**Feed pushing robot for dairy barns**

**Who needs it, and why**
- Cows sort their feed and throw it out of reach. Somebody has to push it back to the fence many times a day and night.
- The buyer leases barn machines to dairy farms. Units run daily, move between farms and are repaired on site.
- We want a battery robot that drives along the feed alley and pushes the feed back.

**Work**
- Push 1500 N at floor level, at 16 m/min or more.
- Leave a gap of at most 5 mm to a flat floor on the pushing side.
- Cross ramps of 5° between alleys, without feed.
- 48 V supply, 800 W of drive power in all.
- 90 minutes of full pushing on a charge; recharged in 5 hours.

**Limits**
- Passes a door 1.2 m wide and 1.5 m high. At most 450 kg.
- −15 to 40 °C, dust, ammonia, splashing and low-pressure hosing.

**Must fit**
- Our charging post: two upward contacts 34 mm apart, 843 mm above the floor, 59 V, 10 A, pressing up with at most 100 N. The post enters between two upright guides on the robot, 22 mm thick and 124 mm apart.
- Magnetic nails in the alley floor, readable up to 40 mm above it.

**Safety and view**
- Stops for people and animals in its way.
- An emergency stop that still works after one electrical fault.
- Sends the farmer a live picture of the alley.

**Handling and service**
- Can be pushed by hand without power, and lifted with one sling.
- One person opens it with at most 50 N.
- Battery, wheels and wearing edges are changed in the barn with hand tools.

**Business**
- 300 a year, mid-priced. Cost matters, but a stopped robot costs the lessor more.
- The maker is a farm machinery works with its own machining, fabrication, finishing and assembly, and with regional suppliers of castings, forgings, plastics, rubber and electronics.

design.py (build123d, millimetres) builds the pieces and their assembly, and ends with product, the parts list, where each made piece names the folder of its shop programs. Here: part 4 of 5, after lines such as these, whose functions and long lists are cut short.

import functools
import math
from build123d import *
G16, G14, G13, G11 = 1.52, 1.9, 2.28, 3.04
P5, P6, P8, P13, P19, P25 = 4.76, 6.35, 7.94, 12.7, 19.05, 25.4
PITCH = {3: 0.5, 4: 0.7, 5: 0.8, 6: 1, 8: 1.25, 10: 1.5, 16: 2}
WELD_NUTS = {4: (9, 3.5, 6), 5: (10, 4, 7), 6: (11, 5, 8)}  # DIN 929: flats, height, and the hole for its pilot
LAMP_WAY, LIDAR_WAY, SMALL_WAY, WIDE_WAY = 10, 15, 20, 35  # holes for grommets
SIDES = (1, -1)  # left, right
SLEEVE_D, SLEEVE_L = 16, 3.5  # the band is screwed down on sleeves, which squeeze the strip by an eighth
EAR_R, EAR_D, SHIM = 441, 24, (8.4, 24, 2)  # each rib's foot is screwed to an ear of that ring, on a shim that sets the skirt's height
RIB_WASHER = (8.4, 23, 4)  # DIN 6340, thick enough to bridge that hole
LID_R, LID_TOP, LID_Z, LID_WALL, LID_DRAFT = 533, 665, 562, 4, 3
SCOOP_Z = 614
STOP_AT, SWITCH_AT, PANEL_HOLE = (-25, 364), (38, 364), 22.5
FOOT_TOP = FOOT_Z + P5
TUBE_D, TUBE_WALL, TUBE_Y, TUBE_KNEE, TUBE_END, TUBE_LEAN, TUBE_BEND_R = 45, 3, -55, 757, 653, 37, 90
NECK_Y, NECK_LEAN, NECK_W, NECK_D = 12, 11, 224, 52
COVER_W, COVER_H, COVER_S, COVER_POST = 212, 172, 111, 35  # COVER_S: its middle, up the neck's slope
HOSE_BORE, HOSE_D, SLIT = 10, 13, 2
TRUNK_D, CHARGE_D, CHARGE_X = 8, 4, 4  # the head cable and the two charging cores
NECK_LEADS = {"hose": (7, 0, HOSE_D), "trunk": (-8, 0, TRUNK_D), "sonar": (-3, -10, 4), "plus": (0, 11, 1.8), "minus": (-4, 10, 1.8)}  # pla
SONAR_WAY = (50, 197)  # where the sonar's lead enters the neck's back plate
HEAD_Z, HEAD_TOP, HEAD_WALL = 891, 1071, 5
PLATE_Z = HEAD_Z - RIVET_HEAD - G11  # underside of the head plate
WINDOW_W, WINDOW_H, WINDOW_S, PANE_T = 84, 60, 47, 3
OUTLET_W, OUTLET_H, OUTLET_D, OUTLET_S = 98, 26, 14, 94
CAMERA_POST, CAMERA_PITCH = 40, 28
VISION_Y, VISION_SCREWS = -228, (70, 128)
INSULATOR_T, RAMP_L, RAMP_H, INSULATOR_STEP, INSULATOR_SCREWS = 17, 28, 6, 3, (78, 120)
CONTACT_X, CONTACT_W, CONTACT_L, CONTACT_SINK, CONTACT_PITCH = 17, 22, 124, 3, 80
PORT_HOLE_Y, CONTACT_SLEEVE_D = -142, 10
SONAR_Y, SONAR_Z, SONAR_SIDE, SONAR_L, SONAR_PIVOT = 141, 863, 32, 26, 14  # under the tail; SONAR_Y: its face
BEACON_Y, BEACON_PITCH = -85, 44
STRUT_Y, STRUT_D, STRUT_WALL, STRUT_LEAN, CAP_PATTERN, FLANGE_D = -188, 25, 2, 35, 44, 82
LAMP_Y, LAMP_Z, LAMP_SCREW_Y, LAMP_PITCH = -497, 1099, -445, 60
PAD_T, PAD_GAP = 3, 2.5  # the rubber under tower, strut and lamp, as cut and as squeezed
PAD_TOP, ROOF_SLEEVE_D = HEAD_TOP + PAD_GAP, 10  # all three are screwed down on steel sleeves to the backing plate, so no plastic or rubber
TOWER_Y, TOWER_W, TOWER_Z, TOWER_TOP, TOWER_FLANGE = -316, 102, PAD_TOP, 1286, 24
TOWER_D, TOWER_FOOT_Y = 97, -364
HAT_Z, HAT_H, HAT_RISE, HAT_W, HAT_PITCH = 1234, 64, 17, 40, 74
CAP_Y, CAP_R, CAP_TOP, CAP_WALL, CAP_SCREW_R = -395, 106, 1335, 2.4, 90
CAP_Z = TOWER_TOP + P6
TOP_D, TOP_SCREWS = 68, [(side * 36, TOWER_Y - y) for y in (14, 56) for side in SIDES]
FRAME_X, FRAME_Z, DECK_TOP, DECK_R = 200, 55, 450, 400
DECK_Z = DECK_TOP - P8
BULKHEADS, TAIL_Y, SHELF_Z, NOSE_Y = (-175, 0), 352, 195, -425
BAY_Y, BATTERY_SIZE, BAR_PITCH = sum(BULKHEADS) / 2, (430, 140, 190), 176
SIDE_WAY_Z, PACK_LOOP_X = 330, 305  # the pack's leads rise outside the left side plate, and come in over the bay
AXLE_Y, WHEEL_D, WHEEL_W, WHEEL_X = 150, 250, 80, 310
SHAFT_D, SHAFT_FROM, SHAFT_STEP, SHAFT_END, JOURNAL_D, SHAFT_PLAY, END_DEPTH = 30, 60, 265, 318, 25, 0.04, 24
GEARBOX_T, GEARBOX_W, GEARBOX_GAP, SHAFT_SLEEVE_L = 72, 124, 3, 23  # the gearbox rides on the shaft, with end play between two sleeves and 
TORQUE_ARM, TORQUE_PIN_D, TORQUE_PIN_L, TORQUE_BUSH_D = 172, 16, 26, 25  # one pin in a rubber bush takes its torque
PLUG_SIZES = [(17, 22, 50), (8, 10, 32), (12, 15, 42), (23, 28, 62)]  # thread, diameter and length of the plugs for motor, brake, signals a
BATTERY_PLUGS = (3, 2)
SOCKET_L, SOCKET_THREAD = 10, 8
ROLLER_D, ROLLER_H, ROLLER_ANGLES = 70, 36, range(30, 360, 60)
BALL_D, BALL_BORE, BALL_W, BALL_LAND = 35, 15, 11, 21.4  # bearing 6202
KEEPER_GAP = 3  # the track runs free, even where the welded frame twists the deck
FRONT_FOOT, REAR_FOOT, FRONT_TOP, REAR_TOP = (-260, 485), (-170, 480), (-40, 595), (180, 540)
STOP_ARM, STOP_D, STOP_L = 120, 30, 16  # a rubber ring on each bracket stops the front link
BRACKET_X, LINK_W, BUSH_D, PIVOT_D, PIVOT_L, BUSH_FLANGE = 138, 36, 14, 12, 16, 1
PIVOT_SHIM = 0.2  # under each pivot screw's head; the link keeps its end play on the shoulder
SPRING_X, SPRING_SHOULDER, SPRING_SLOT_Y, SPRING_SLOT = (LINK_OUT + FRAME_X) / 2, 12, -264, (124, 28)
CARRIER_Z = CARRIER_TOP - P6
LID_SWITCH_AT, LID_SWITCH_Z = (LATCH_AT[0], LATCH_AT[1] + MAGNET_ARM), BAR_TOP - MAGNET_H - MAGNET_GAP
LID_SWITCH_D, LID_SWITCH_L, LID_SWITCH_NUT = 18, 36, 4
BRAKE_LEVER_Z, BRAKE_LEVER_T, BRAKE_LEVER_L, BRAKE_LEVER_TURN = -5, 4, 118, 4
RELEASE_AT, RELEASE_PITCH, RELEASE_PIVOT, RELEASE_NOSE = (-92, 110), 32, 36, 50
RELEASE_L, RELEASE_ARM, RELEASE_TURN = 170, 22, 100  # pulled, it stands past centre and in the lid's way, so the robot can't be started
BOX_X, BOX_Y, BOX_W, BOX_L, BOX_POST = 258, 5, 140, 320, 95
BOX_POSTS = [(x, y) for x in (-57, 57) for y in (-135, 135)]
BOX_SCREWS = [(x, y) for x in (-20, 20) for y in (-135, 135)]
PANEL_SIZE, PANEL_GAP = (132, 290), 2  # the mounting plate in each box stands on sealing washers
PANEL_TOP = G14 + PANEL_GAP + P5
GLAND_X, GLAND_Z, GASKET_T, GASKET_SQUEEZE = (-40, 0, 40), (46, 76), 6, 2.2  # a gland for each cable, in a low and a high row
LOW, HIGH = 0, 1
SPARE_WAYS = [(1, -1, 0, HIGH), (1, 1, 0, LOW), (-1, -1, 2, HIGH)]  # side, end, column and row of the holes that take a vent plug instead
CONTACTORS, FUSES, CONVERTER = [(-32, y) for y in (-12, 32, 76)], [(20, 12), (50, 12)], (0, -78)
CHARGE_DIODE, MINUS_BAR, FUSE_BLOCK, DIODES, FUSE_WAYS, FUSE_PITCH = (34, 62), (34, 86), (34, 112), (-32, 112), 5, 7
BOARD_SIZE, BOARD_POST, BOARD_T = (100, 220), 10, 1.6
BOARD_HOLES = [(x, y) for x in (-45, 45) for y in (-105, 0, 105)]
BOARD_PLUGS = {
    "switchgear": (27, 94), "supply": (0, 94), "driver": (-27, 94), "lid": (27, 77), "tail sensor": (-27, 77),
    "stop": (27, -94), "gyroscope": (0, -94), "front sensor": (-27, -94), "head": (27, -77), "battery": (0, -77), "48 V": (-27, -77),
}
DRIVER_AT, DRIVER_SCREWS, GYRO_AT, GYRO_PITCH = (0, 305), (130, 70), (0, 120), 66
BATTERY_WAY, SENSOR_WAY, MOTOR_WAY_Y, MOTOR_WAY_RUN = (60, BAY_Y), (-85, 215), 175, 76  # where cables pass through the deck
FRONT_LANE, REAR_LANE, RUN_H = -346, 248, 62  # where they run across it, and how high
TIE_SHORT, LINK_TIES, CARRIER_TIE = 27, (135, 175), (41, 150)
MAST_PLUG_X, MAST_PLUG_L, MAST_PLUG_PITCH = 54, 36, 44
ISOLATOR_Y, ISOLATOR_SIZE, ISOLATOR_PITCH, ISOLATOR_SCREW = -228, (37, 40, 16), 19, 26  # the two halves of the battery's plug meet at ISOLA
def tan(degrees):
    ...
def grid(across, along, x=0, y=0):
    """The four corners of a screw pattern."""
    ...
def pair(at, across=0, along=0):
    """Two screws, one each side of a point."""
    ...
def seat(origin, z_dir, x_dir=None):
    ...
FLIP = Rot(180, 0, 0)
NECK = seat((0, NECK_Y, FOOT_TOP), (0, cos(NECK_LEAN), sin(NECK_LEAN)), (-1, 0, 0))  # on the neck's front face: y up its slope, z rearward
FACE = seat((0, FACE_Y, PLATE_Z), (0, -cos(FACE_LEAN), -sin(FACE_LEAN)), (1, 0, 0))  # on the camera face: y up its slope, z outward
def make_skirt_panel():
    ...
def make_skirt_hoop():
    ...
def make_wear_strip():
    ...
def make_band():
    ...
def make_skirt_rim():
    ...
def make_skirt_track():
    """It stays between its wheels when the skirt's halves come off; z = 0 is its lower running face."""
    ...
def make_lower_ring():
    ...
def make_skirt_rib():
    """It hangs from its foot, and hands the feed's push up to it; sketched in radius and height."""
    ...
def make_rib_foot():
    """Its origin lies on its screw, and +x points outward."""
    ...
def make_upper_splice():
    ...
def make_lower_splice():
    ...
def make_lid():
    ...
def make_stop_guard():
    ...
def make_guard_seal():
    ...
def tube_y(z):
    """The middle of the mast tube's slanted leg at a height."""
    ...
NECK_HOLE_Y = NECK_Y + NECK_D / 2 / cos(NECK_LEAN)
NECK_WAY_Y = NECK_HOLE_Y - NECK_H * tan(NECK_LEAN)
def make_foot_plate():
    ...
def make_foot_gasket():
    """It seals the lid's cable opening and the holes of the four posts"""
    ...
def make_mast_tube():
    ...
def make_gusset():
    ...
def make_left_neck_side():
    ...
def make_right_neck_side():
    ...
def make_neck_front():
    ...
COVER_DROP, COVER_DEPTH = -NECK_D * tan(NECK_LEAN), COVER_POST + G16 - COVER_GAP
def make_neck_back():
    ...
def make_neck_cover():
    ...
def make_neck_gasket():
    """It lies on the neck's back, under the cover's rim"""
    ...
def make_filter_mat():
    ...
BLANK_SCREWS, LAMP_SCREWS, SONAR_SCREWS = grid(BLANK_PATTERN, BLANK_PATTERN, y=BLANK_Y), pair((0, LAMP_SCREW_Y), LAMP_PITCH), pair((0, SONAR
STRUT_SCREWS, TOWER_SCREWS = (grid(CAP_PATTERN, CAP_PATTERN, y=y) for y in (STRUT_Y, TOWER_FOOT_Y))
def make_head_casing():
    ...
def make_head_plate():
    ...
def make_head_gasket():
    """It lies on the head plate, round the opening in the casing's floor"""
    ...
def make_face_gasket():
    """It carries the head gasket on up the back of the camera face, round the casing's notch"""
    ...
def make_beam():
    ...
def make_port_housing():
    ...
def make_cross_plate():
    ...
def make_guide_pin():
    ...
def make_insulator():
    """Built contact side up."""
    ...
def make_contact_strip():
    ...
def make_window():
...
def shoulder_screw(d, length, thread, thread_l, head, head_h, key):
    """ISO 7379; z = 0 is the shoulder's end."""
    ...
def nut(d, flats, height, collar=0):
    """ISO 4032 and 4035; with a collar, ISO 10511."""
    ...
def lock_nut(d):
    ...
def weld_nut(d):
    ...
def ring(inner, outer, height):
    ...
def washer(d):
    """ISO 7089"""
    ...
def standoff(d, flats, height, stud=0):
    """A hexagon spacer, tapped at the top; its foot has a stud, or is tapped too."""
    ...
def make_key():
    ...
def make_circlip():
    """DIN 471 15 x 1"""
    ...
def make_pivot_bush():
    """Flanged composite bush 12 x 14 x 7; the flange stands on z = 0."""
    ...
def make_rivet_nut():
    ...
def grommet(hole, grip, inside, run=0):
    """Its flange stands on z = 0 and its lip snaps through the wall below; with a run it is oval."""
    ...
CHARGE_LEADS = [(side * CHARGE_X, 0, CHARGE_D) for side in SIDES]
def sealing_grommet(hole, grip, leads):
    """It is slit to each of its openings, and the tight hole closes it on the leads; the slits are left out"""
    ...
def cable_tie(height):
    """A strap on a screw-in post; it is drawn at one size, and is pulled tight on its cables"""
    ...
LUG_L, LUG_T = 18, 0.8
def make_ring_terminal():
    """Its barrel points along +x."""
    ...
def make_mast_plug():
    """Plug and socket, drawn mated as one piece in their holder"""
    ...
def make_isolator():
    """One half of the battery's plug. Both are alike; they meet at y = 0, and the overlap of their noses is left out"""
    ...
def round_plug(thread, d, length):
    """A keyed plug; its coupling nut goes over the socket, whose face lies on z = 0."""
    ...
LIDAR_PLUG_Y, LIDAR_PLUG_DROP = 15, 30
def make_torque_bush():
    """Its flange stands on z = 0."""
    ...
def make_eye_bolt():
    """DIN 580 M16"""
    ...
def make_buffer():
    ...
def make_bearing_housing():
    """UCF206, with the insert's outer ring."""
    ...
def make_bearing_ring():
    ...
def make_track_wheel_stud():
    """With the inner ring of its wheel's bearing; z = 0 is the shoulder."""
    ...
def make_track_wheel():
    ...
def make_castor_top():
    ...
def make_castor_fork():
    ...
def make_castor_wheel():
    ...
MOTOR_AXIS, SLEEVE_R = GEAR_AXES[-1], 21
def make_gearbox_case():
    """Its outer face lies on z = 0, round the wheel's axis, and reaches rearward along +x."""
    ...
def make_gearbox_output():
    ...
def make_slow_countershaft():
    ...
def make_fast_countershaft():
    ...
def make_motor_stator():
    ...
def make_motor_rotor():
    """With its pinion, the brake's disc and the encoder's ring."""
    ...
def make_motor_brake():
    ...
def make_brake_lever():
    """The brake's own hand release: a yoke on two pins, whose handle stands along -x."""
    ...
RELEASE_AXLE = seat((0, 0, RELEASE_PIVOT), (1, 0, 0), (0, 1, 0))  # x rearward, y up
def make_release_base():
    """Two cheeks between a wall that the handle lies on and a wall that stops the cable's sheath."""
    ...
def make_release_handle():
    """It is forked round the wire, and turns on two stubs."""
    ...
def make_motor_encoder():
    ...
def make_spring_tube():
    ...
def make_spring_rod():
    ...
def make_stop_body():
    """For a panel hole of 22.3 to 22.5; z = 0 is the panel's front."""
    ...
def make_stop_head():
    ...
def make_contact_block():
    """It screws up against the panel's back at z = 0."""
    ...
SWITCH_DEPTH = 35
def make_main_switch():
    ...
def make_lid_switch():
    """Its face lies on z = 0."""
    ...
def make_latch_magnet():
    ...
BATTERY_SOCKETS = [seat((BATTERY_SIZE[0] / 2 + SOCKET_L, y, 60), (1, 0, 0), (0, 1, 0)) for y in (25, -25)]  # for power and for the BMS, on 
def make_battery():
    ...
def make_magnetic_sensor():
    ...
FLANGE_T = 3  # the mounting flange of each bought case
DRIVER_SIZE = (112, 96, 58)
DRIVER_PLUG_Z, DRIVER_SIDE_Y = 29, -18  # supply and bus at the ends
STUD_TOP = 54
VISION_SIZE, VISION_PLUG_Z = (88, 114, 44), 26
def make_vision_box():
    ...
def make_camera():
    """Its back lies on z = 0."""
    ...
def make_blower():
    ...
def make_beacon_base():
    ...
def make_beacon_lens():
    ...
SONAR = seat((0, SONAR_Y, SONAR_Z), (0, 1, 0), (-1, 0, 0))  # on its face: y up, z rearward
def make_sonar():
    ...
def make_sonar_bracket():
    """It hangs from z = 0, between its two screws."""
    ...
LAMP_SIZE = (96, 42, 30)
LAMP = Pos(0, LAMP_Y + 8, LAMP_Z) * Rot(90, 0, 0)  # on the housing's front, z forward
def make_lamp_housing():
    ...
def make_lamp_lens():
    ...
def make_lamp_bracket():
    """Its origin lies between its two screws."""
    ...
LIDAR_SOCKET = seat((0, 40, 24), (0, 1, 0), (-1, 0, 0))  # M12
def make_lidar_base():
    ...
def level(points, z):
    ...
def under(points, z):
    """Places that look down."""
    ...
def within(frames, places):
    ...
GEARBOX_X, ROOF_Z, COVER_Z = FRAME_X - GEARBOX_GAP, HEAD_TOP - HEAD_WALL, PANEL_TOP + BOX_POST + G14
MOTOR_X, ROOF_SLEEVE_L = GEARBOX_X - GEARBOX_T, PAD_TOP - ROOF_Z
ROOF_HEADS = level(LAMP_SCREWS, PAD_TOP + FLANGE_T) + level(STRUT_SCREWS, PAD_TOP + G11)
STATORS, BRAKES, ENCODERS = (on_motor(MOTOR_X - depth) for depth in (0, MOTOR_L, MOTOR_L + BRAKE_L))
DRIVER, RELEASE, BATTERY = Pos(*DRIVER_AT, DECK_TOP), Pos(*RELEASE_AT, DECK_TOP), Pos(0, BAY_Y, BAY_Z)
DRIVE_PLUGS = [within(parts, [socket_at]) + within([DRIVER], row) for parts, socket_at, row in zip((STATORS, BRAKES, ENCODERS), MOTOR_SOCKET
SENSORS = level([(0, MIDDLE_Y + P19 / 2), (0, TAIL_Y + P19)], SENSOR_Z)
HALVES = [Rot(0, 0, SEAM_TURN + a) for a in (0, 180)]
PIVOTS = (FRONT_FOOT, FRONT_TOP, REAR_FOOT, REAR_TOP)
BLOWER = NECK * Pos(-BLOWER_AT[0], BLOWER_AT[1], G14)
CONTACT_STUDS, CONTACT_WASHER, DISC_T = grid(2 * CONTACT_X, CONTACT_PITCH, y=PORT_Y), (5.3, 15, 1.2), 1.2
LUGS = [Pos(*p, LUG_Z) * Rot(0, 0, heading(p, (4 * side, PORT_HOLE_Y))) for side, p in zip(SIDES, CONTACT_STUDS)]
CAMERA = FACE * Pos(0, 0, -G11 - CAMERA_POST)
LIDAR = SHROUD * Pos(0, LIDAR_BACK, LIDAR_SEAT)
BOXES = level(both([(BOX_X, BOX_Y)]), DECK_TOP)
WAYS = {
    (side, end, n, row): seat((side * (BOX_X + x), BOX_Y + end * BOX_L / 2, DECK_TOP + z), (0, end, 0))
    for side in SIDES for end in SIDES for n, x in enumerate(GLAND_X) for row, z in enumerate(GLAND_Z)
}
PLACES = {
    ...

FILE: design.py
    "Strut pad": [Pos(0, STRUT_Y, PAD_TOP - PAD_T)],
    "Strut flange": [Pos(0, STRUT_Y, PAD_TOP)],
    "Strut": [Pos(0, STRUT_Y, PAD_TOP + G11) * Rot(STRUT_LEAN, 0, 0)],
    "Strut hat": [Pos(0, TOWER_Y, HAT_Z)],
    "Hat screw": [seat((side * HAT_PITCH / 2, TOWER_Y + G13, HAT_Z), (0, 1, 0)) for side in SIDES],
    "Hat nut": [seat((side * HAT_PITCH / 2, TOWER_Y - G11, HAT_Z), (0, -1, 0)) for side in SIDES],
    "Roof screw": within(ROOF_HEADS, [Pos(0, 0, 1)]),
    "Roof washer": ROOF_HEADS,
    "Roof nut": under(LAMP_SCREWS + STRUT_SCREWS, ROOF_Z - G11),
    "Cap plate": [Pos(0, CAP_Y, CAP_Z)],
    "Cap plate screw": level(TOP_SCREWS, CAP_Z + G11),
    "Tower cap": [Pos(0, CAP_Y, CAP_Z)],
    "Cap insert": within([Pos(0, CAP_Y, CAP_Z)], under(CAP_SCREWS, G11)),
    "Cap screw": within([Pos(0, CAP_Y, CAP_Z)], under(CAP_SCREWS, 0)),
    # Electrics
    "Electrical box": BOXES,
    "Corner seal": within(BOXES, tray_corners(BOX_W, BOX_L, G14)),
    "Floor washer": within(BOXES, level(BOX_SCREWS, G14)),
    "Mounting plate": within(BOXES, [Pos(0, 0, G14 + PANEL_GAP)]),
    "Box screw": within(BOXES, level(BOX_SCREWS, PANEL_TOP)),
    "Box standoff": within(BOXES, level(BOX_POSTS, PANEL_TOP)),
    "Box gasket": within(BOXES, [Pos(0, 0, BOX_H - GASKET_SQUEEZE)]),
    "Box cover": within(BOXES, [Pos(0, 0, COVER_Z) * FLIP]),
    "Sealing washer": within(BOXES, level(BOX_POSTS, COVER_Z)),
    "Box cover screw": within(BOXES, level(BOX_POSTS, COVER_Z + 1)),
    "Cable gland": [place for way, place in WAYS.items() if way not in SPARE_WAYS],
    "Vent plug": [WAYS[way] for way in SPARE_WAYS],
    "Gland nut": within(WAYS.values(), under([(0, 0)], -G14)),
    "Contactor": within(BOXES[:1], level(CONTACTORS, PANEL_TOP)),
    "Fuse holder": within(BOXES[:1], level(FUSES, PANEL_TOP)),
    "Converter": within(BOXES[:1], level([CONVERTER], PANEL_TOP)),
    "Minus bar": within(BOXES[:1], level([MINUS_BAR], PANEL_TOP)),
    "Fuse block": within(BOXES[:1], level([FUSE_BLOCK], PANEL_TOP)),
    "Diode module": within(BOXES[:1], level([DIODES], PANEL_TOP)),
    "Charge diode": within(BOXES[:1], level([CHARGE_DIODE], PANEL_TOP)),
    "Switchgear screw": within(BOXES[:1], level(SWITCHGEAR_SCREWS, PANEL_TOP + FLANGE_T)),
    "Board standoff": within(BOXES[1:], level(BOARD_HOLES, PANEL_TOP)),
    "Controller board": within(BOXES[1:], [Pos(0, 0, PANEL_TOP + BOARD_POST)]),
    "Board screw": within(BOXES[1:], level(BOARD_HOLES, PANEL_TOP + BOARD_POST + BOARD_T)),
    "Motor driver": [DRIVER],
    "Driver screw": level(grid(*DRIVER_SCREWS, *DRIVER_AT), DECK_TOP + FLANGE_T),
    "Gyroscope": [Pos(*GYRO_AT, DECK_TOP)],
    "Gyroscope screw": level(pair(GYRO_AT, GYRO_PITCH), DECK_TOP + FLANGE_T),
}


def placed(name, part):
    return [place * part for place in PLACES[name]]


# ---------------------------------------------------------------- words for the product's description

STEEL, STAINLESS, TURNING, ACETAL = "mild steel S235", "stainless steel 304", "free-cutting steel 11SMnPb30", "acetal (POM)"
BLUE, BLUE_PLASTIC, PALE, DARK, GREY = "#1537b8 paint", "#1537b8 plastic", "#c3cad0 paint", "dark grey paint", "light grey paint"
ZINC, BLACK, ALUMINIUM = "zinc steel", "black plastic", "aluminium"
GEAR_MOTOR = "brushless gear motor 48 V 400 W 3000 rpm, three-stage flat gearbox 130:1, 24 V spring brake with hand release, encoder, IP65"
BEARING_UNIT = "sealed insert ball bearing 206, bore 30, in a square four-bolt housing"
CASTOR_NAME = "heavy-duty swivel castor 160 x 40, polyurethane tread, plate 140 x 110, 300 kg"
TRACK_WHEEL = "guide roller 50 x 18 on a stud M10, polyurethane tread on steel, sealed ball bearing, 90 kg"
GAS_SPRING = "gas spring 10/22 with eyes, stroke 100, length 304, 750 N, damped in compression"
STOP_BUTTON = "emergency stop button 22 mm, mushroom 40, latching, pull to release, IP67"
BEACON = "LED flashing beacon with sounder, amber, 24 V 3 W, IP65"
WORK_LIGHT = "LED work light 24 V 18 W on its bracket, IP67"
LIDAR_NAME = "360 degree lidar sensor 24 V 7 W, Ethernet, IP65"
SONAR_NAME = "ultrasonic range sensor 24 V, 0.2 to 4 m, on its swivel bracket, IP67"
ISOLATOR = "sealed two-pole battery connector pair, keyed, 50 A, IP67"
HAND_LEVER = "over-centre hand lever for a Bowden cable, 17 of pull, latching at both ends"
UP, DOWN, LEFT, RIGHT, FRONT, REAR = (0, 0, 1), (0, 0, -1), (1, 0, 0), (-1, 0, 0), (0, -1, 0), (0, 1, 0)
HANDS = (("left", 0, 1), ("right", 1, -1))  # its name, its share of the copies, and the sign of x


def xyz(vector):
    return [round(v, 4) + 0 for v in Vector(vector)]


def made(folder, finish, material=STEEL):
    return {"folder": folder, "material": material, "finish": finish}


def standard(name):
    return {"bought": name, "finish": ZINC}


def bought(name, grams, finish, *threads, **more):
    return {"bought": name, "grams": grams, "finish": finish, **({"threads": list(threads)} if threads else {}), **more}


def thread(outside, d, start, end, pitch=None):
    return {"male": outside, "d": d, "pitch": pitch or PITCH[d], "from": xyz(start), "to": xyz(end)}


def male(d, start, end, pitch=None):
    return thread(True, d, (0, 0, start), (0, 0, end), pitch)


def female(d, start, end, at=(0, 0), pitch=None):
    return thread(False, d, (*at, start), (*at, end), pitch)


def socket_thread(place, d, length=SOCKET_THREAD):
    return thread(True, d, place.position, (place * Pos(0, 0, -length)).position, 1)


def drive_plug(n, kind, grams):
    d = PLUG_SIZES[n][0]
    return bought(f"round plug M{d} x 1, keyed, {kind}, IP67", grams, BLACK, female(d, 0, -SOCKET_THREAD, pitch=1))


def spacer(d, height, stud, grams):
    foot = male(d, 0, -stud) if stud else female(d, 0, 2.4 * d)
    return bought(f"hexagon standoff M{d} x {height}, {'male-female' if stud else 'female-female'}, steel", grams, ZINC, female(d, height, height - min(2.4 * d, height - 2)), foot)


def flanged(length):
    return bought(f"flanged button head screw ISO 7380-2 M8 x {length}", round(4.5 + 0.33 * length, 1), ZINC, male(8, 0, -length))


def welded_nut(d):
    return bought(f"hexagon weld nut DIN 929 M{d}", round(0.014 * d**3, 1), "steel", female(d, -0.6, WELD_NUTS[d][1]))


def rubber_grommet(grams, hole, grip, inside, run=0):
    return bought(f"cable grommet for a hole of {hole}{f' x {hole + run}' if run else ''}, wall {grip:.0f}, opening {inside}", grams, "black rubber", material="rubber EPDM")


def slit_grommet(grams, hole, grip, leads):
    return bought(f"slit sealing grommet for a hole of {hole}, wall {grip:.0f}, closing on {' and '.join(str(d) for *_, d in leads)}", grams, "black rubber", material="rubber EPDM")


def tie_post(height, grams):
    return bought(f"screw-in standoff cable tie M5, {height} high, nylon", grams, BLACK, male(5, 0, -6), material="nylon")


def every(*names):
    return [f"{name}-{n + 1}" for name in names for n in range(len(PLACES[name]))]


def share(k, *names, of=2):
    """The k-th of equal shares of each piece's copies: one side, one half of the skirt, one roller."""
    return [copy for name in names for copy in every(name)[k * len(PLACES[name]) // of:(k + 1) * len(PLACES[name]) // of]]


def between(first, last):
    """All copies of the pieces from one name to another."""
    names = list(PLACES)
    return every(*names[names.index(first):names.index(last) + 1])


def place_of(copy):
    name, n = copy.rsplit("-", 1)
    return PLACES[name][int(n) - 1]


def join(kind, first, *others):
    """Each copy of the other pieces to its own copy of the first."""
    count = len(PLACES[first])
    return [[copy, f"{first}-{k + 1}", kind] for k in range(count) for copy in share(k, *others, of=count)]


def put(copies, way, travel):
    """One step a copy."""
    return [{"put": [copy], "from": xyz(way), "travel": travel} for copy in copies]


def fit(copies, travel, way=UP, *detour):
    """Copies that come in along a way of their own, after a detour where it is tight; those that share the way go in together."""
    ways = {}
    for copy in copies:
        place = place_of(copy)
        ways.setdefault(tuple(xyz((place * Pos(way)).position - place.position)), []).append(copy)
    if detour:
        return [{"put": names, "path": [xyz(Vector(way) * travel), *map(xyz, detour)]} for way, names in ways.items()]
    return [{"put": names, "from": list(way), "travel": travel} for way, names in ways.items()]


def group(name, first, steps, way=None, travel=None):
    """What is built aside, and then brought in as one."""
    return [{"group": name, "steps": [{"put": first}, *steps]}, {"put": [f"@{name}"], "from": xyz(way), "travel": travel}]


def hinge(name, on, at, axis, moves=None, **more):
    return {"name": name, "type": "hinge", "on": on, "moves": moves or name, "at": xyz(at), "axis": xyz(axis), **more}


def pivot_bushes(k, *pivots):
    return [copy for at in pivots for copy in share(2 * PIVOTS.index(at) + k, "Pivot bush", of=2 * len(PIVOTS))]


def pivot_parts(name, *pivots):
    return [f"{name}-{2 * (*PIVOTS, LINK_STOP).index(at) + n}" for at in pivots for n in (1, 2)]


def drive_order(hand, k, side):
    one, out = functools.partial(share, k), (side, 0, 0)
    inner, outer = (share(2 * k + n, "Bearing housing", "Bearing ring", of=4) for n in (0, 1))
    grubs, screws = ([share(2 * k + n, name, of=4) for n in (0, 1)] for name in ("Bearing grub screw", "Bearing screw"))
    sleeves = one("Shaft sleeve")
    return [
        *group(f"{hand} hanger", one("Bearing hanger"), [*fit(inner, 50), *fit(screws[0], 40)], DOWN, 160),
        *fit(one("Hanger screw"), 55), *fit(sleeves[:1], 130),
        {"put": one("Gearbox case", "Gearbox output", "Slow countershaft", "Fast countershaft", "Motor rotor", "Motor stator", "Motor brake", "Brake lever", "Motor encoder"), "from": DOWN, "travel": 180},
        *group(f"{hand} shaft", one("Drive shaft"), fit(one("Gearbox key"), 12), out, 180),
        *fit(sleeves[1:], 130), *fit(outer, 110), *fit(screws[1], 40), *fit(grubs[0] + grubs[1], 10), *fit(one("Hub key"), 12),
        *[step for name in ("Torque bush", "Torque pin", "Torque washer", "Torque screw") for step in fit(one(name), 50)],
        *fit(one("Wheel hub"), 60), *fit(one("End washer"), 10), *fit(one("Locking washer"), 10), *fit(one("End screw"), 30),
        *group(f"{hand} wheel", one("Wheel barrel"), [*fit(one("Wheel disc"), 60), *fit(one("Tyre"), 90)], out, 90),
        *fit(one("Wheel washer"), 10), *fit(one("Wheel screw"), 30),
    ]


def roller_order(k):
    one = functools.partial(share, k, of=len(ROLLERS))
    lower, upper = zip(one("Roller bearing inner"), one("Roller bearing outer"))
    steps = [*fit(lower, 15, DOWN), *fit(one("Bearing spacer"), 25), *fit(upper, 15), *fit(one("Roller stud"), 45), *fit(one("Circlip"), 8, DOWN)]
    return group(f"roller {k + 1}", one("Skirt roller"), steps, DOWN, 90)

def inward(copy):
    x, y, _ = place_of(copy).position
    return Vector(-x, -y).normalized()


def track_order():
    """The track comes up from below against the keeper wheels, and the carrying wheels are screwed in under it."""
    carrying, keepers = (fit(every("Track wheel stud")[n::2] + every("Track wheel")[n::2], 20) for n in (0, 1))
    carrying = [{**step, "aside": {"Skirt track-1": [0, 0, KEEPER_GAP]}} for step in carrying]
    return [*put(every("Track hanger"), DOWN, 20), *fit(every("Track hanger screw"), 25), *keepers, *put(every("Skirt track"), DOWN, 70), *carrying]


def skirt_order(k):
    one = functools.partial(share, k)
    middle = (HALVES[k] * Pos(REAR)).position
    steps = [
        *put(one("Skirt hoop"), DOWN, 60), *put(one("Skirt rim", "Lower ring"), -middle, 560), *fit(one("Skirt rib"), 60, RIGHT), *fit(one("Rib foot"), 60, RIGHT),
        *fit(one("Lower splice", "Upper splice"), 40, DOWN),
    ]
    return group(f"skirt half {k + 1}", one("Skirt panel"), steps, middle, 560)


def box_order(hand, k, side):
    """Each box is fitted out on the bench."""
    one = functools.partial(share, k)
    inside = [("Board standoff",), ("Controller board",), ("Board screw",)] if k else [("Contactor", "Fuse holder", "Fuse block", "Diode module", "Charge diode", "Converter", "Minus bar"), ("Switchgear screw",)]
    glands = [copy for copy in every("Cable gland", "Vent plug") if side * place_of(copy).position.X > 0]
    steps = [
        {"put": one("Corner seal"), "in_place": "poured"}, *fit(glands, 15), *fit(one("Gland nut"), 14), *fit(one("Floor washer"), 110), *fit(one("Mounting plate"), 110),
        *[step for names in inside for step in fit(every(*names), 100)], *fit(one("Box standoff"), 100),
    ]
    return [*group(f"{hand} box", one("Electrical box"), steps, UP, 40), *fit(one("Box screw"), 110)]


def link_order(hand, k, side):
    front = [*fit(share(k, "Spring post", of=4), 12), *fit(pivot_bushes(k, *PIVOTS[:2]) + share(k, "Link tie"), 10)]
    return [
        *group(f"{hand} rear link", share(k, "Rear link"), fit(pivot_bushes(k, *PIVOTS[2:]), 10), UP, 160),
        *group(f"{hand} front link", share(k, "Front link"), front, UP, 160),
    ]


# ---------------------------------------------------------------- cables

RED, DARK_CORE, SHEATH, MOTOR_SHEATH = "#b3201b plastic", "black plastic", "grey plastic", "orange plastic"
RUN_Z, BOX_FLOOR = DECK_TOP + RUN_H, DECK_TOP + PANEL_TOP
LOOP_Z = BOX_FLOOR + 84  # the height of the loops in a box; RUN_Z is that of the runs on the deck
ROW_Z = [DECK_TOP + z for z in GLAND_Z]


def cable(d, finish, *legs, radius=None):
    """Each leg is a body and the corners that it carries; every corner is bent to the radius, or to 3.3 diameters."""
    corners = [(body, Vector(p)) for body, *points in legs for p in points]
    ways = [(b - a).normalized() for (_, a), (_, b) in zip(corners, corners[1:])]
    through = [(*corners[0], ways[0])]
    for (body, p), a, b in zip(corners[1:], ways, ways[1:]):
        run = max((radius or 3.3 * d) * tan(a.get_angle(b) / 2), d)
        through += [(body, p - a * run, a), (body, p + b * run, b)]
    through.append((*corners[-1], ways[-1]))
    return {"d": d, "finish": finish, "through": [[body, xyz(p), xyz(way)] for body, p, way in through]}


def terminal(at, height, x=0, y=0, run=LOOP_Z):
    """From above down to a stud in the distribution box."""
    x, y = BOX_X + at[0] + x, BOX_Y + at[1] + y
    return [(x, y, run), (x, y, BOX_FLOOR + height)]


def fuse_way(n, end, run):
    """Down to the input (-1) or the output (1) of one small fuse."""
    return terminal(FUSE_BLOCK, 22, (FUSE_WAYS // 2 - n) * FUSE_PITCH, 4 * end, run)


def board_plug(name, row):
    x, y = BOARD_PLUGS[name]
    return [(x - BOX_X, y + BOX_Y, ROW_Z[row]), (x - BOX_X, y + BOX_Y, BOX_FLOOR + BOARD_POST + BOARD_T)]


def front_lane(n):
    return FRONT_LANE + 7 - 14 * n


def rear_lane(n):
    return REAR_LANE - 7 + 7 * n


def lane_z(row):
    """Two cables share a lane, one over the other."""
    return RUN_Z + (3.5 if row == HIGH else -3.5)


def front_gland(side, n, row):
    """Round the front of the link bracket and in at a gland; n counts from the middle outward."""
    x, y = side * (BOX_X + GLAND_X[n]), front_lane(n)
    return [(side * (180 + 15 * n), y, lane_z(row)), (x, -300 + 12 * n, lane_z(row)), (x, -210, ROW_Z[row]), (x, -135, ROW_Z[row])]


def rear_gland(side, n, row, lane_row=None):
    """From a lane across the rear of the deck in at a gland."""
    x, y = side * (BOX_X + GLAND_X[n]), rear_lane(n)
    return [(side * 175, y, lane_z(row if lane_row is None else lane_row)), (x, y, ROW_Z[row]), (x, 146, ROW_Z[row])]


def along_link(hand, side, x, n, row):
    """From the lid's pivot down the front link and round to a gland, as two legs."""
    tie, dz = toward(FRONT_FOOT, LINK_LEAN, LINK_TIES[0] - 16), lane_z(row) - RUN_Z
    link = (f"{hand} front link", (side * x, FRONT_TOP[0], FRONT_TOP[1] + dz), (side * x, tie[0], tie[1] + dz))
    return link, ("frame", (side * x, front_lane(n), lane_z(row)), *front_gland(side, n, row))


def from_pack(n, dy=0, dz=0):
    """From a plug on the pack's end, up outside the side plate, in over the bay and toward the deck's grommet."""
    tail = (BATTERY * BATTERY_SOCKETS[n] * Pos(0, 0, PLUG_SIZES[BATTERY_PLUGS[n]][2] - SOCKET_THREAD)).position - (0, 0, dz)
    return [tail, (PACK_LOOP_X + dz, tail.Y, tail.Z), (PACK_LOOP_X + dz, BAY_Y + dy, SIDE_WAY_Z + dz)]


def mast_plug(side, end, dz=0):
    """The inner (-1) or outer (1) end of a plug under the carrier."""
    return (side * (MAST_PLUG_X + end * MAST_PLUG_L / 2), FRONT_TOP[0], FRONT_TOP[1] + dz)


def up_neck(lead, low, high):
    """Straight up through its opening in the neck's grommet."""
    x, y, _ = NECK_LEADS[lead]
    return [(x, NECK_WAY_Y + y, z) for z in (low, high)]


def vision_plug(x, end, run):
    y, z = VISION_Y + end * (VISION_SIZE[1] / 2 + 6), PLATE_Z + G11 + VISION_PLUG_Z
    return [(x, y + end * run, z), (x, y, z)]


def power_cables():
    charge, main, drive = CONTACTORS
    driver_z, driver_y, low_run = DECK_TOP + DRIVER_PLUG_Z, DRIVER_AT[1] + DRIVER_SIDE_Y, ROW_Z[LOW] + 6
    cables = []
    for finish, pole, row, battery, driver, charger in (
        (RED, 1, HIGH, terminal(FUSES[1], 24, y=-20, run=ROW_Z[HIGH]), terminal(drive, STUD_TOP, 10), terminal(charge, STUD_TOP, 10)),
        (DARK_CORE, -1, LOW, terminal(MINUS_BAR, 22, run=low_run), terminal(MINUS_BAR, 22, 12, run=low_run - 3), [(BOX_X, 65, low_run), *terminal(MINUS_BAR, 22, -12, run=low_run)]),
    ):
        x, y, dz = BATTERY_WAY[0] + 6 * pole, BATTERY_WAY[1], 3.5 * pole
        low, near, far = DECK_TOP + ISOLATOR_SIZE[2] / 2, ISOLATOR_Y + ISOLATOR_SIZE[1], ISOLATOR_Y - ISOLATOR_SIZE[1]
        cables.append(cable(6, finish, ("frame", *from_pack(0, 0, dz), (x, y, SIDE_WAY_Z + dz), (x, y, low + 34), (x, y - 42, low + 34), (x, near + 20, low), (x, near, low))))
        cables.append(cable(6, finish, ("frame", (x, far, low), (x, far - 16, low), (x, far - 62, lane_z(row)), (x, front_lane(2), lane_z(row)), *front_gland(1, 2, row), *battery)))
        start = [(DRIVER_SIZE[0] / 2 + 6, driver_y, driver_z + 3 * pole), (85, driver_y, driver_z + 3 * pole), (122, rear_lane(2), lane_z(row))]
        cables.append(cable(5, finish, ("frame", *start, *rear_gland(1, 2, row), *driver)))
        x, z, lug = CHARGE_X * pole, FRONT_TOP[1] + dz, (LUGS[SIDES.index(pole)] * Pos(LUG_L, 0, 2.5)).position
        port = [lug, (x, PORT_HOLE_Y, lug.Z), (x, PORT_HOLE_Y, PLATE_Z + 28)]
        mast = [(x, TUBE_Y, PLATE_Z + 28), (x, TUBE_Y, TUBE_KNEE), (x, tube_y(z), z), (18, FRONT_TOP[0], z), mast_plug(1, -1, dz)]
        link, deck = along_link("left", 1, 108, 1, row)
        cables += [cable(CHARGE_D, finish, ("lid", *port, *mast)), cable(5, finish, ("lid", mast_plug(1, 1, dz)), link, (*deck, *charger))]
    for d, finish, start, end in (
        (5, RED, terminal(FUSES[1], 24, y=20, run=LOOP_Z + 6), terminal(main, STUD_TOP, 10, run=LOOP_Z + 6)),
        (5, RED, terminal(main, STUD_TOP, -10), terminal(drive, STUD_TOP, -10)),
        (4, RED, terminal(FUSES[1], 24, y=-20, run=RUN_Z), terminal(FUSES[0], 24, y=-20, run=RUN_Z)),
        (4, RED, terminal(FUSES[0], 24, y=20, run=ROW_Z[LOW]), terminal(CHARGE_DIODE, 22, run=ROW_Z[LOW])),
        (4, RED, terminal(CHARGE_DIODE, 22, 12, run=LOOP_Z - 4), terminal(charge, STUD_TOP, -10, run=LOOP_Z - 4)),
        (4, RED, terminal(CHARGE_DIODE, 22, -12, run=LOOP_Z + 4), terminal(drive, STUD_TOP, 10, -3, LOOP_Z + 4)),
        (4, RED, terminal(charge, STUD_TOP, 12, 2), fuse_way(4, -1, LOOP_Z)),
        (4, RED, terminal(FUSES[1], 24, 2, 22, RUN_Z), fuse_way(0, -1, RUN_Z)),
        (2, RED, fuse_way(0, 1, LOOP_Z - 4), terminal(main, STUD_TOP - 10, -4, -15, LOOP_Z - 4)),
        (2, DARK_CORE, terminal(main, STUD_TOP - 10, 7, 14, LOOP_Z - 22), terminal(MINUS_BAR, 22, 0, -2, LOOP_Z - 22)),
        *[(4, RED, terminal(at, STUD_TOP, x, y, run), fuse_way(n, -1, run)) for n, at, x, y, run in ((1, main, -12, -2, LOOP_Z - 8), (2, drive, 12, 2, LOOP_Z - 14), (3, main, -8, 2, LOOP_Z - 12))],
        *[(3, RED, fuse_way(n, 1, run), terminal(DIODES, 22, x, run=run)) for n, x, run in ((3, -12, RUN_Z - 2), (4, 12, RUN_Z - 6))],
        (3, RED, terminal(DIODES, 22, run=LOOP_Z + 4), terminal(CONVERTER, 32, -31, 28, LOOP_Z + 4)),
        (3, DARK_CORE, terminal(MINUS_BAR, 22, -12, -2, RUN_Z - 4), [(BOX_X + 10, 70, RUN_Z - 4), *terminal(CONVERTER, 32, 13, 28, RUN_Z - 4)]),
        (4, SHEATH, terminal(drive, STUD_TOP - 10, 4, -15, LOOP_Z - 12), terminal(charge, STUD_TOP - 10, 4, 15, LOOP_Z - 12)),
    ):
        cables.append(cable(d, finish, ("frame", *start[::-1], *end)))
    for d, start, row, name in ((6.5, [(BOX_X + 6, 20, RUN_Z + 8), *terminal(CONVERTER, 32, 31, 28, RUN_Z + 8)], LOW, "supply"), (5, fuse_way(1, 1, ROW_Z[HIGH]), HIGH, "48 V")):
        cables.append(cable(d, SHEATH, ("frame", *start[::-1], *rear_gland(1, 1, row)[::-1], *rear_gland(-1, 1, row), *board_plug(name, row))))
    coils = terminal(drive, STUD_TOP - 10, -7, 14, ROW_Z[HIGH] + 2)
    cables.append(cable(7, SHEATH, ("frame", *coils[::-1], *rear_gland(1, 0, HIGH, LOW)[::-1], *rear_gland(-1, 0, LOW), *board_plug("switchgear", LOW))))
    to_coil = [(BOX_X - 58, -80, LOOP_Z - 8), (BOX_X - 58, -15, LOOP_Z - 8), *terminal(main, STUD_TOP - 10, -7, -14, LOOP_Z - 8)]
    ends = (SCOOP_Z - SWITCH_DEPTH, to_coil), (SCOOP_Z - LID_WALL - 41, board_plug("stop", LOW))
    for (hand, _, side), (x, y), (top, end) in zip(HANDS, (SWITCH_AT, STOP_AT), ends):
        lane, z = side * CARRIER_TIE[0], CARRIER_Z - TIE_SHORT
        block = [(x, y, top), (x, y, 545), (lane, 250, 560), (lane, CARRIER_TIE[1] + 45, z), (lane, CARRIER_TIE[1] - 40, z), (side * 117, 30, FRONT_TOP[1] - 3.5)]
        link, deck = along_link(hand, side, 117, 0, LOW)
        cables.append(cable(6, SHEATH, ("lid", *block), link, (*deck, *end)))
    (x, y), tail, over = LID_SWITCH_AT, LID_SWITCH_Z - LID_SWITCH_L, lane_z(HIGH) + 5
    cables.append(cable(5, SHEATH, ("frame", (x, y, tail), (x, y, over), (x, rear_lane(0), over), (-120, rear_lane(0), over), (-148, rear_lane(0), lane_z(HIGH)), *rear_gland(-1, 0, HIGH), *board_plug("lid", HIGH))))
    return cables


def drive_cables():
    cables = []
    for places, (*_, length), d, finish, dy in zip(DRIVE_PLUGS, PLUG_SIZES, (8, 4, 5), (MOTOR_SHEATH, SHEATH, "green plastic"), (0, -8, 8)):
        tails = [(place * Pos(0, 0, length - SOCKET_THREAD)).position for place in places]
        for start, end in zip(tails, tails[2:]):
            y = MOTOR_WAY_Y + dy
            cables.append(cable(d, finish, ("frame", start, start + (0, 0, 20), (end.X, y, DECK_Z - 50), (end.X, y, end.Z), end)))
    y, z = DRIVER_AT[1] + DRIVER_SIDE_Y, DECK_TOP + DRIVER_PLUG_Z
    cables.append(cable(5, SHEATH, ("frame", (-DRIVER_SIZE[0] / 2 - 6, y, z), (-85, y, z), (-122, rear_lane(2), lane_z(LOW)), *rear_gland(-1, 2, LOW), *board_plug("driver", LOW))))
    return cables


def release_cables():
    """The sheath pushes on the right brake's lever, and the wire runs on and pulls the left one's."""
    left, right = ((brake * Pos(-BRAKE_LEVER_L, 0, BRAKE_LEVER_Z + BRAKE_LEVER_T / 2)).position for brake in BRAKES)
    nipple, nose = ((RELEASE * RELEASE_AXLE * Pos(p)).position for p in ((0, -RELEASE_ARM), (RELEASE_NOSE, 0)))
    way = [(nose.X, SENSOR_WAY[1], nose.Z), (nose.X, SENSOR_WAY[1], 400), (nose.X, right.Y, 320), (nose.X, right.Y, right.Z)]
    return [
        cable(5, DARK_CORE, ("frame", nose, *way), ("right brake lever", right), radius=35),
        cable(1.5, "stainless steel", ("brake release", nipple), ("frame", nose - (0, 9, 0), *way), ("right brake lever", right), ("left brake lever", left), radius=35),
    ]


def sensor_cables():
    front, tail = ((place * Pos(0, SENSOR_Y + 23, -9)).position for place in SENSORS)
    (x, y), window = BATTERY_WAY, AXLE_Y + MOTOR_AXIS - 18
    gyro = Vector(0, GYRO_AT[1] - 35, DECK_TOP + 15)
    forward = lambda dx, n, row: [(dx - x, -220, lane_z(row)), (dx - x, front_lane(n), lane_z(row)), *front_gland(-1, n, row)]
    rise, high = (SENSOR_WAY[0] + 7, SENSOR_WAY[1]), ROW_Z[HIGH] + 2
    behind = [(0, tail.Y + 24, 350), (*rise, 350), (*rise, high), (-125, 266, high), (-BOX_X - GLAND_X[2], 266, ROW_Z[HIGH]), rear_gland(-1, 2, HIGH)[-1]]
    return [
        cable(6.5, SHEATH, ("frame", front, front + (0, 23, 0), (0, front.Y + 23, SHELF_Z - 15), (0, window, SHELF_Z - 15), (0, window, 330), (x, y + 9, 330), (x, y + 9, RUN_Z), *forward(4, 2, LOW), *board_plug("front sensor", LOW))),
        cable(6.5, SHEATH, ("frame", tail, tail + (0, 24, 0), *behind, *board_plug("tail sensor", HIGH))),
        cable(6.5, SHEATH, ("frame", gyro, gyro - (0, 25, 0), (-60, 0, RUN_Z - 30), *forward(-4, 1, LOW), *board_plug("gyroscope", LOW))),
        cable(5, SHEATH, ("frame", *from_pack(1, -8), (x, y - 8, SIDE_WAY_Z), (x, y - 8, RUN_Z + 8), *forward(-4, 1, HIGH), *board_plug("battery", HIGH))),
    ]


def head_cables():
    at = lambda frame, *p: (frame * Pos(*p)).position
    link, deck = along_link("right", -1, 108, 0, HIGH)
    trunk = [*vision_plug(-24, 1, 70)[::-1], *up_neck("trunk", 868, 940)[::-1], *[(0, NECK_HOLE_Y, z) for z in (FOOT_TOP + 20, FRONT_TOP[1])], (-2, *FRONT_TOP), mast_plug(-1, -1)]
    lamp, lidar = at(LAMP, 0, 0, -LAMP_SIZE[2]), [at(LIDAR * LIDAR_SOCKET, 0, -drop, LIDAR_PLUG_Y) for drop in (LIDAR_PLUG_DROP, LIDAR_PLUG_DROP + 14)]
    loop = lambda side: [(side * 45, -150, 1020), (side * 45, -150, 975), (side * 24, -307, 975), *vision_plug(side * 24, -1, 16)]  # slack to plug in with the casing lifted 200
    sonar = [at(SONAR, 0, 0, -SONAR_L), at(SONAR, 0, 0, -SONAR_L - 14), (-34, 82, PLATE_Z - 8), *[at(NECK, *SONAR_WAY, NECK_D + depth) for depth in (24, -26)]]
    leads = [
        (HOSE_D, "white plastic", at(BLOWER, 28, 56, 15), at(BLOWER, 28, 75, 15), *up_neck("hose", 870, 990), at(FACE, 0, OUTLET_S, -62), at(FACE, 0, OUTLET_S, -16)),
        *[
            (1.8, finish, at(BLOWER, 10 - x, 36, 25), at(BLOWER, 10 - x, 50, 25), at(BLOWER, 45 - x, 95, 36), *up_neck(lead, PLATE_Z - 8, PLATE_Z + 20), (24 + x, 6, PLATE_Z + 29), *vision_plug(24 + x, 1, 20))
            for finish, lead, x in ((RED, "plus", 1), (DARK_CORE, "minus", -1))
        ],
        (4, SHEATH, (0, BEACON_Y, HEAD_TOP + 3), (0, BEACON_Y, 1025), (45, 20, 990), (45, 20, 950), (8, -147, 955), *vision_plug(8, 1, 18)),
        (4, SHEATH, at(CAMERA, 0, WINDOW_S, 0), at(CAMERA, 0, WINDOW_S, -40), *vision_plug(8, -1, 15)),
        (4, SHEATH, *sonar, (-36, -8, 846), *up_neck("sonar", 846, 935), (-14, -110, 935), *vision_plug(-8, 1, 14)),
        (3, DARK_CORE, lamp, (0, LAMP_SCREW_Y, lamp.Z), (0, LAMP_SCREW_Y, 1050), (35, -330, 1030), *loop(1)),
        (4.5, DARK_CORE, *lidar, (0, TOWER_FOOT_Y, 1110), (0, TOWER_FOOT_Y, 1035), (-35, -320, 1025), *loop(-1)),
    ]
    lower = cable(TRUNK_D, DARK_CORE, ("lid", mast_plug(-1, 1, 3.5)), link, (*deck, *board_plug("head", HIGH)))
    return [lower, cable(TRUNK_D, DARK_CORE, ("lid", *trunk)), *[cable(d, finish, ("lid", *corners)) for d, finish, *corners in leads]]


if __name__ == "__main__":
    assembly = Compound(children=[
        *placed("Side plate", make_side_plate()),  # Side plate
        *placed("Front bulkhead", make_front_bulkhead()),  # Front bulkhead
        *placed("Middle bulkhead", make_middle_bulkhead()),  # Middle bulkhead
        *placed("Tail plate", make_tail_plate()),  # Tail plate
        *placed("Battery floor", make_battery_floor()),  # Battery floor
        *placed("Drive shelf", make_drive_shelf()),  # Drive shelf
        *placed("Castor plate", make_castor_plate()),  # Castor plate
        *placed("Counterweight", make_counterweight()),  # Counterweight
        *placed("Weight screw", cap_screw(10, 100)),  # Weight screw
        *placed("Sensor bracket", make_sensor_bracket()),  # Sensor bracket
        *placed("Sensor bracket screw", cap_screw(6, 16)),  # Sensor bracket screw
        *placed("Magnetic sensor", make_magnetic_sensor()),  # Magnetic sensor
        *placed("Sensor screw", cap_screw(5, 30)),  # Sensor screw
        *placed("Sensor nut", lock_nut(5)),  # Sensor nut
        *placed("Sensor tie", cable_tie(RUN_H)),  # Sensor tie
        *placed("Battery", make_battery()),  # Battery
        *placed("Battery bar", make_battery_bar()),  # Battery bar
        *placed("Battery pad", make_battery_pad()),  # Battery pad
        *placed("Battery bar screw", cap_screw(8, 20)),  # Battery bar screw
        *placed("Pack plug", round_plug(*PLUG_SIZES[BATTERY_PLUGS[0]])),  # Pack plug
        *placed("BMS plug", round_plug(*PLUG_SIZES[BATTERY_PLUGS[1]])),  # BMS plug
        *placed("Side grommet", grommet(WIDE_WAY, P19, WIDE_WAY - 5)),  # Side grommet
        *placed("Deck", make_deck()),  # Deck
        *placed("Deck screw", cap_screw(10, 30)),  # Deck screw
        *placed("Deck grommet", grommet(WIDE_WAY, P8, WIDE_WAY - 5)),  # Deck grommet
        *placed("Oval grommet", grommet(WIDE_WAY, P8, WIDE_WAY - 5, MOTOR_WAY_RUN)),  # Oval grommet
        *placed("Deck tie", cable_tie(RUN_H)),  # Deck tie
        *placed("Battery socket", make_isolator()),  # Battery socket
        *placed("Battery plug", make_isolator()),  # Battery plug
        *placed("Battery socket screw", cap_screw(3, 25)),  # Battery socket screw
        *placed("Hoist post", make_hoist_post()),  # Hoist post
        *placed("Hoisting eye", make_eye_bolt()),  # Hoisting eye
        *placed("Release base", make_release_base()),  # Release base
        *placed("Release handle", make_release_handle()),  # Release handle
        *placed("Release screw", cap_screw(5, 10)),  # Release screw
        *placed("Castor top", make_castor_top()),  # Castor top
        *placed("Castor fork", make_castor_fork()),  # Castor fork
        *placed("Castor wheel", make_castor_wheel()),  # Castor wheel
        *placed("Castor screw", cap_screw(10, 20)),  # Castor screw
        *placed("Gearbox case", make_gearbox_case()),  # Gearbox case
        *placed("Gearbox output", make_gearbox_output()),  # Gearbox output
        *placed("Slow countershaft", make_slow_countershaft()),  # Slow countershaft
        *placed("Fast countershaft", make_fast_countershaft()),  # Fast countershaft
        *placed("Motor rotor", make_motor_rotor()),  # Motor rotor
        *placed("Motor stator", make_motor_stator()),  # Motor stator
        *placed("Motor brake", make_motor_brake()),  # Motor brake
        *placed("Brake lever", make_brake_lever()),  # Brake lever
        *placed("Motor encoder", make_motor_encoder()),  # Motor encoder
        *placed("Motor plug", round_plug(*PLUG_SIZES[0])),  # Motor plug
        *placed("Brake plug", round_plug(*PLUG_SIZES[1])),  # Brake plug
        *placed("Encoder plug", round_plug(*PLUG_SIZES[2])),  # Encoder plug
        *placed("Torque bush", make_torque_bush()),  # Torque bush
        *placed("Torque pin", ring(10.2, TORQUE_PIN_D, TORQUE_PIN_L)),  # Torque pin
        *placed("Torque washer", ring(10.5, 30, 2.5)),  # Torque washer
        *placed("Torque screw", cap_screw(10, 45)),  # Torque screw
        *placed("Bearing hanger", make_bearing_hanger()),  # Bearing hanger
        *placed("Hanger screw", cap_screw(10, 45)),  # Hanger screw
        *placed("Bearing housing", make_bearing_housing()),  # Bearing housing
        *placed("Bearing ring", make_bearing_ring()),  # Bearing ring
        *placed("Bearing grub screw", make_grub_screw()),  # Bearing grub screw
        *placed("Bearing screw", cap_screw(10, 30)),  # Bearing screw
        *placed("Drive shaft", make_drive_shaft()),  # Drive shaft
        *placed("Shaft sleeve", ring(SHAFT_D + 0.2, 38, SHAFT_SLEEVE_L)),  # Shaft sleeve
        *placed("Gearbox key", make_key()),  # Gearbox key
        *placed("Hub key", make_key()),  # Hub key
        *placed("Wheel hub", make_wheel_hub()),  # Wheel hub
        *placed("End washer", make_end_washer()),  # End washer
        *placed("Locking washer", ring(10.7, 16.6, 2)),  # Locking washer
        *placed("End screw", cap_screw(10, 25)),  # End screw
        *placed("Wheel disc", make_wheel_disc()),  # Wheel disc
        *placed("Wheel barrel", make_wheel_barrel()),  # Wheel barrel
        *placed("Tyre", make_tyre()),  # Tyre
        *placed("Wheel washer", ring(10.7, 16.6, 2)),  # Wheel washer
        *placed("Wheel screw", cap_screw(10, 25)),  # Wheel screw
        *placed("Roller stud", make_roller_stud()),  # Roller stud
        *placed("Stud washer", washer(10)),  # Stud washer
        *placed("Stud screw", cap_screw(10, 20)),  # Stud screw
        *placed("Skirt roller", make_skirt_roller()),  # Skirt roller
        *placed("Roller bearing inner", ring(BALL_BORE, BALL_LAND, BALL_W)),  # Roller bearing inner
        *placed("Roller bearing outer", ring(BALL_LAND + 0.2, BALL_D, BALL_W)),  # Roller bearing outer
        *placed("Bearing spacer", ring(BALL_BORE + 0.1, 20, ROLLER_H - 2 * BALL_W)),  # Bearing spacer
        *placed("Circlip", make_circlip()),  # Circlip
        *placed("Track hanger", make_track_hanger()),  # Track hanger
        *placed("Track hanger screw", cap_screw(8, 20)),  # Track hanger screw
        *placed("Track wheel stud", make_track_wheel_stud()),  # Track wheel stud
        *placed("Track wheel", make_track_wheel()),  # Track wheel
        *placed("Skirt track", make_skirt_track()),  # Skirt track
        *placed("Upper splice", make_upper_splice()),  # Upper splice
        *placed("Skirt panel", make_skirt_panel()),  # Skirt panel
        *placed("Skirt hoop", make_skirt_hoop()),  # Skirt hoop
        *placed("Skirt rim", make_skirt_rim()),  # Skirt rim
        *placed("Lower ring", make_lower_ring()),  # Lower ring
        *placed("Skirt rib", make_skirt_rib()),  # Skirt rib
        *placed("Rib foot", make_rib_foot()),  # Rib foot
        *placed("Skirt shim", ring(*SHIM)),  # Skirt shim
        *placed("Rib washer", ring(*RIB_WASHER)),  # Rib washer
        *placed("Rib screw", cap_screw(8, 25)),  # Rib screw
        *placed("Wear strip", make_wear_strip()),  # Wear strip
        *placed("Band sleeve", ring(8.4, SLEEVE_D, SLEEVE_L)),  # Band sleeve
        *placed("Band", make_band()),  # Band
        *placed("Lower splice", make_lower_splice()),  # Lower splice
        *placed("Upper splice screw", flanged_screw(12)),  # Upper splice screw
        *placed("Lower splice screw", flanged_screw(25)),  # Lower splice screw
        *placed("Band screw", flanged_screw(16)),  # Band screw
        *placed("Left link bracket", make_left_link_bracket()),  # Left link bracket
        *placed("Right link bracket", make_right_link_bracket()),  # Right link bracket
        *placed("Bracket screw", cap_screw(8, 25)),  # Bracket screw
        *placed("Rest post", make_rest_post()),  # Rest post
        *placed("Catch post", make_catch_post()),  # Catch post
        *placed("Post washer", washer(8)),  # Post washer
        *placed("Post screw", cap_screw(8, 16)),  # Post screw
        *placed("Rubber buffer", make_buffer()),  # Rubber buffer
        *placed("Buffer nut", lock_nut(8)),  # Buffer nut
        *placed("Switch post", make_switch_post()),  # Switch post
        *placed("Switch post screw", cap_screw(5, 10)),  # Switch post screw
        *placed("Lid switch", make_lid_switch()),  # Lid switch
        *placed("Lid switch nut", nut(LID_SWITCH_D, 24, LID_SWITCH_NUT)),  # Lid switch nut
        *placed("Link stop", shoulder_screw(PIVOT_D, PIVOT_L, 10, 16, 18, 9, 6)),  # Link stop
        *placed("Stop buffer", ring(PIVOT_D, STOP_D, STOP_L)),  # Stop buffer
        *placed("Front link", make_front_link()),  # Front link
        *placed("Rear link", make_rear_link()),  # Rear link
        *placed("Pivot bush", make_pivot_bush()),  # Pivot bush
        *placed("Link tie", cable_tie(TIE_SHORT)),  # Link tie
        *placed("Pivot shim", ring(PIVOT_D + 0.1, 18, PIVOT_SHIM)),  # Pivot shim
        *placed("Pivot screw", shoulder_screw(PIVOT_D, PIVOT_L, 10, 16, 18, 9, 6)),  # Pivot screw
        *placed("Pivot nut", nut(10, 16, 5)),  # Pivot nut
        *placed("Gas spring tube", make_spring_tube()),  # Gas spring tube
        *placed("Gas spring rod", make_spring_rod()),  # Gas spring rod
        *placed("Spring post", make_spring_post()),  # Spring post
        *placed("Spring screw", shoulder_screw(8, SPRING_SHOULDER, 6, 11, 13, 5.5, 4)),  # Spring screw

        *placed("Carrier plate", make_carrier_plate()),  # Carrier plate
        *placed("Carrier cheek", make_carrier_cheek()),  # Carrier cheek
        *placed("Carrier rib", make_carrier_rib()),  # Carrier rib
        *placed("Carrier bar", make_carrier_bar()),  # Carrier bar
        *placed("Mast post", make_mast_post()),  # Mast post
        *placed("Latch lever", make_latch_lever()),  # Latch lever
        *placed("Latch washer", ring(8.4, 16, 0.5)),  # Latch washer
        *placed("Latch screw", cap_screw(8, 30)),  # Latch screw
        *placed("Latch nut", lock_nut(8)),  # Latch nut
        *placed("Latch stop", cap_screw(5, 8)),  # Latch stop
        *placed("Latch magnet", make_latch_magnet()),  # Latch magnet
        *placed("Magnet screw", cap_screw(4, 16)),  # Magnet screw
        *placed("Carrier tie", cable_tie(TIE_SHORT)),  # Carrier tie
        *placed("Mast plug", make_mast_plug()),  # Mast plug
        *placed("Mast plug screw", cap_screw(4, 10)),  # Mast plug screw
        *placed("Lid", make_lid()),  # Lid
        *placed("Lid sleeve", ring(6.2, 8, LID_WALL)),  # Lid sleeve
        *placed("Lid washer", ring(6.4, 18, 1.6)),  # Lid washer
        *placed("Lid screw", button_screw(6, 12)),  # Lid screw
        *placed("Guard seal", make_guard_seal()),  # Guard seal
        *placed("Stop guard", make_stop_guard()),  # Stop guard
        *placed("Stop body", make_stop_body()),  # Stop body
        *placed("Stop head", make_stop_head()),  # Stop head
        *placed("Main switch", make_main_switch()),  # Main switch
        *placed("Switch nut", nut(22, 26, 4)),  # Switch nut
        *placed("Contact block", make_contact_block()),  # Contact block
        *placed("Foot plate", make_foot_plate()),  # Foot plate
        *placed("Foot gasket", make_foot_gasket()),  # Foot gasket
        *placed("Foot screw", button_screw(8, 20)),  # Foot screw
        *placed("Foot grommet", sealing_grommet(SMALL_WAY, P5, [(0, 0, TRUNK_D)])),  # Foot grommet
        *placed("Mast tube", make_mast_tube()),  # Mast tube
        *placed("Gusset", make_gusset()),  # Gusset
        *placed("Left neck side", make_left_neck_side()),  # Left neck side
        *placed("Right neck side", make_right_neck_side()),  # Right neck side
        *placed("Neck front", make_neck_front()),  # Neck front
        *placed("Neck back", make_neck_back()),  # Neck back
        *placed("Neck standoff", standoff(4, 7, COVER_POST, 6)),  # Neck standoff
        *placed("Neck gasket", make_neck_gasket()),  # Neck gasket
        *placed("Neck cover", make_neck_cover()),  # Neck cover
        *placed("Neck corner seal", corner_seal(COVER_DEPTH, G16)),  # Neck corner seal
        *placed("Filter mat", make_filter_mat()),  # Filter mat
        *placed("Neck cover screw", cap_screw(4, 8)),  # Neck cover screw
        *placed("Sonar grommet", grommet(LAMP_WAY, P5, 4)),  # Sonar grommet
        *placed("Blower", make_blower()),  # Blower
        *placed("Blower screw", button_screw(4, 10)),  # Blower screw
        *placed("Head plate", make_head_plate()),  # Head plate
        *placed("Vision nut", weld_nut(4)),  # Vision nut
        *placed("Head grommet", sealing_grommet(SMALL_WAY, G11, CHARGE_LEADS)),  # Head grommet
        *placed("Neck grommet", sealing_grommet(WIDE_WAY, G11, NECK_LEADS.values())),  # Neck grommet
        *placed("Beam", make_beam()),  # Beam
        *placed("Port housing", make_port_housing()),  # Port housing
        *placed("Insulator nut", weld_nut(5)),  # Insulator nut
        *placed("Cross plate", make_cross_plate()),  # Cross plate
        *placed("Guide pin", make_guide_pin()),  # Guide pin
        *placed("Insulator", make_insulator()),  # Insulator
        *placed("Insulator screw", cap_screw(5, 20)),  # Insulator screw
        *placed("Contact strip", make_contact_strip()),  # Contact strip
        *placed("Contact screw", make_contact_screw()),  # Contact screw
        *placed("Contact sleeve", ring(5.2, CONTACT_SLEEVE_D, INSULATOR_T - CONTACT_SINK)),  # Contact sleeve
        *placed("Contact washer", ring(*CONTACT_WASHER)),  # Contact washer
        *placed("Contact nut", nut(5, 8, 4.7)),  # Contact nut
        *placed("Ring terminal", make_ring_terminal()),  # Ring terminal
        *placed("Contact spring washer", ring(5.3, 11, DISC_T)),  # Contact spring washer
        *placed("Contact lock nut", lock_nut(5)),  # Contact lock nut
        *placed("Window", make_window()),  # Window
        *placed("Air outlet", make_air_outlet()),  # Air outlet
        *placed("Camera standoff", standoff(5, 8, CAMERA_POST)),  # Camera standoff
        *placed("Face screw", cap_screw(5, 10)),  # Face screw
        *placed("Camera carrier", make_camera_carrier()),  # Camera carrier
        *placed("Carrier screw", button_screw(5, 10)),  # Carrier screw
        *placed("Camera", make_camera()),  # Camera
        *placed("Camera screw", cap_screw(3, 8)),  # Camera screw
        *placed("Vision box", make_vision_box()),  # Vision box
        *placed("Vision box screw", cap_screw(4, 12)),  # Vision box screw
        *placed("Sonar bracket", make_sonar_bracket()),  # Sonar bracket
        *placed("Sonar", make_sonar()),  # Sonar
        *placed("Sonar screw", cap_screw(4, 8)),  # Sonar screw
        *placed("Sonar bracket screw", button_screw(4, 6)),  # Sonar bracket screw
        *placed("Head gasket", make_head_gasket()),  # Head gasket
        *placed("Face gasket", make_face_gasket()),  # Face gasket
        *placed("Head casing", make_head_casing()),  # Head casing
        *placed("Rivet nut", make_rivet_nut()),  # Rivet nut
        *placed("Head screw", button_screw(6, 25)),  # Head screw
        *placed("Backing plate", make_backing_plate()),  # Backing plate
        *placed("Roof sleeve", ring(6.4, ROOF_SLEEVE_D, ROOF_SLEEVE_L)),  # Roof sleeve
        *placed("Beacon lens", make_beacon_lens()),  # Beacon lens
        *placed("Beacon base", make_beacon_base()),  # Beacon base
        *placed("Beacon screw", button_screw(4, 12)),  # Beacon screw
        *placed("Beacon grommet", grommet(LAMP_WAY, HEAD_WALL, 4)),  # Beacon grommet
        *placed("Roof cap seal", make_roof_cap_seal()),  # Roof cap seal
        *placed("Roof cap", make_roof_cap()),  # Roof cap
        *placed("Roof cap screw", button_screw(4, 20)),  # Roof cap screw
        *placed("Roof cap nut", lock_nut(4)),  # Roof cap nut
        *placed("Lamp pad", make_lamp_pad()),  # Lamp pad
        *placed("Lamp bracket", make_lamp_bracket()),  # Lamp bracket
        *placed("Lamp lens", make_lamp_lens()),  # Lamp lens
        *placed("Lamp housing", make_lamp_housing()),  # Lamp housing
        *placed("Lamp screw", button_screw(5, 8)),  # Lamp screw
        *placed("Lamp grommet", grommet(LAMP_WAY, ROOF_SLEEVE_L + G11 + FLANGE_T, 3)),  # Lamp grommet
        *placed("Tower pad", make_tower_pad()),  # Tower pad
        *placed("Tower", make_tower()),  # Tower
        *placed("Tower foot", make_tower_foot()),  # Tower foot
        *placed("Tower nut", weld_nut(6)),  # Tower nut
        *placed("Tower top", make_tower_top()),  # Tower top
        *placed("Lidar shroud", make_lidar_shroud()),  # Lidar shroud
        *placed("Lidar seat", make_lidar_seat()),  # Lidar seat
        *placed("Tower screw", button_screw(6, 20)),  # Tower screw
        *placed("Lidar grommet", grommet(LIDAR_WAY, ROOF_SLEEVE_L + 2 * G11, 4.5)),  # Lidar grommet
        *placed("Lidar base", make_lidar_base()),  # Lidar base
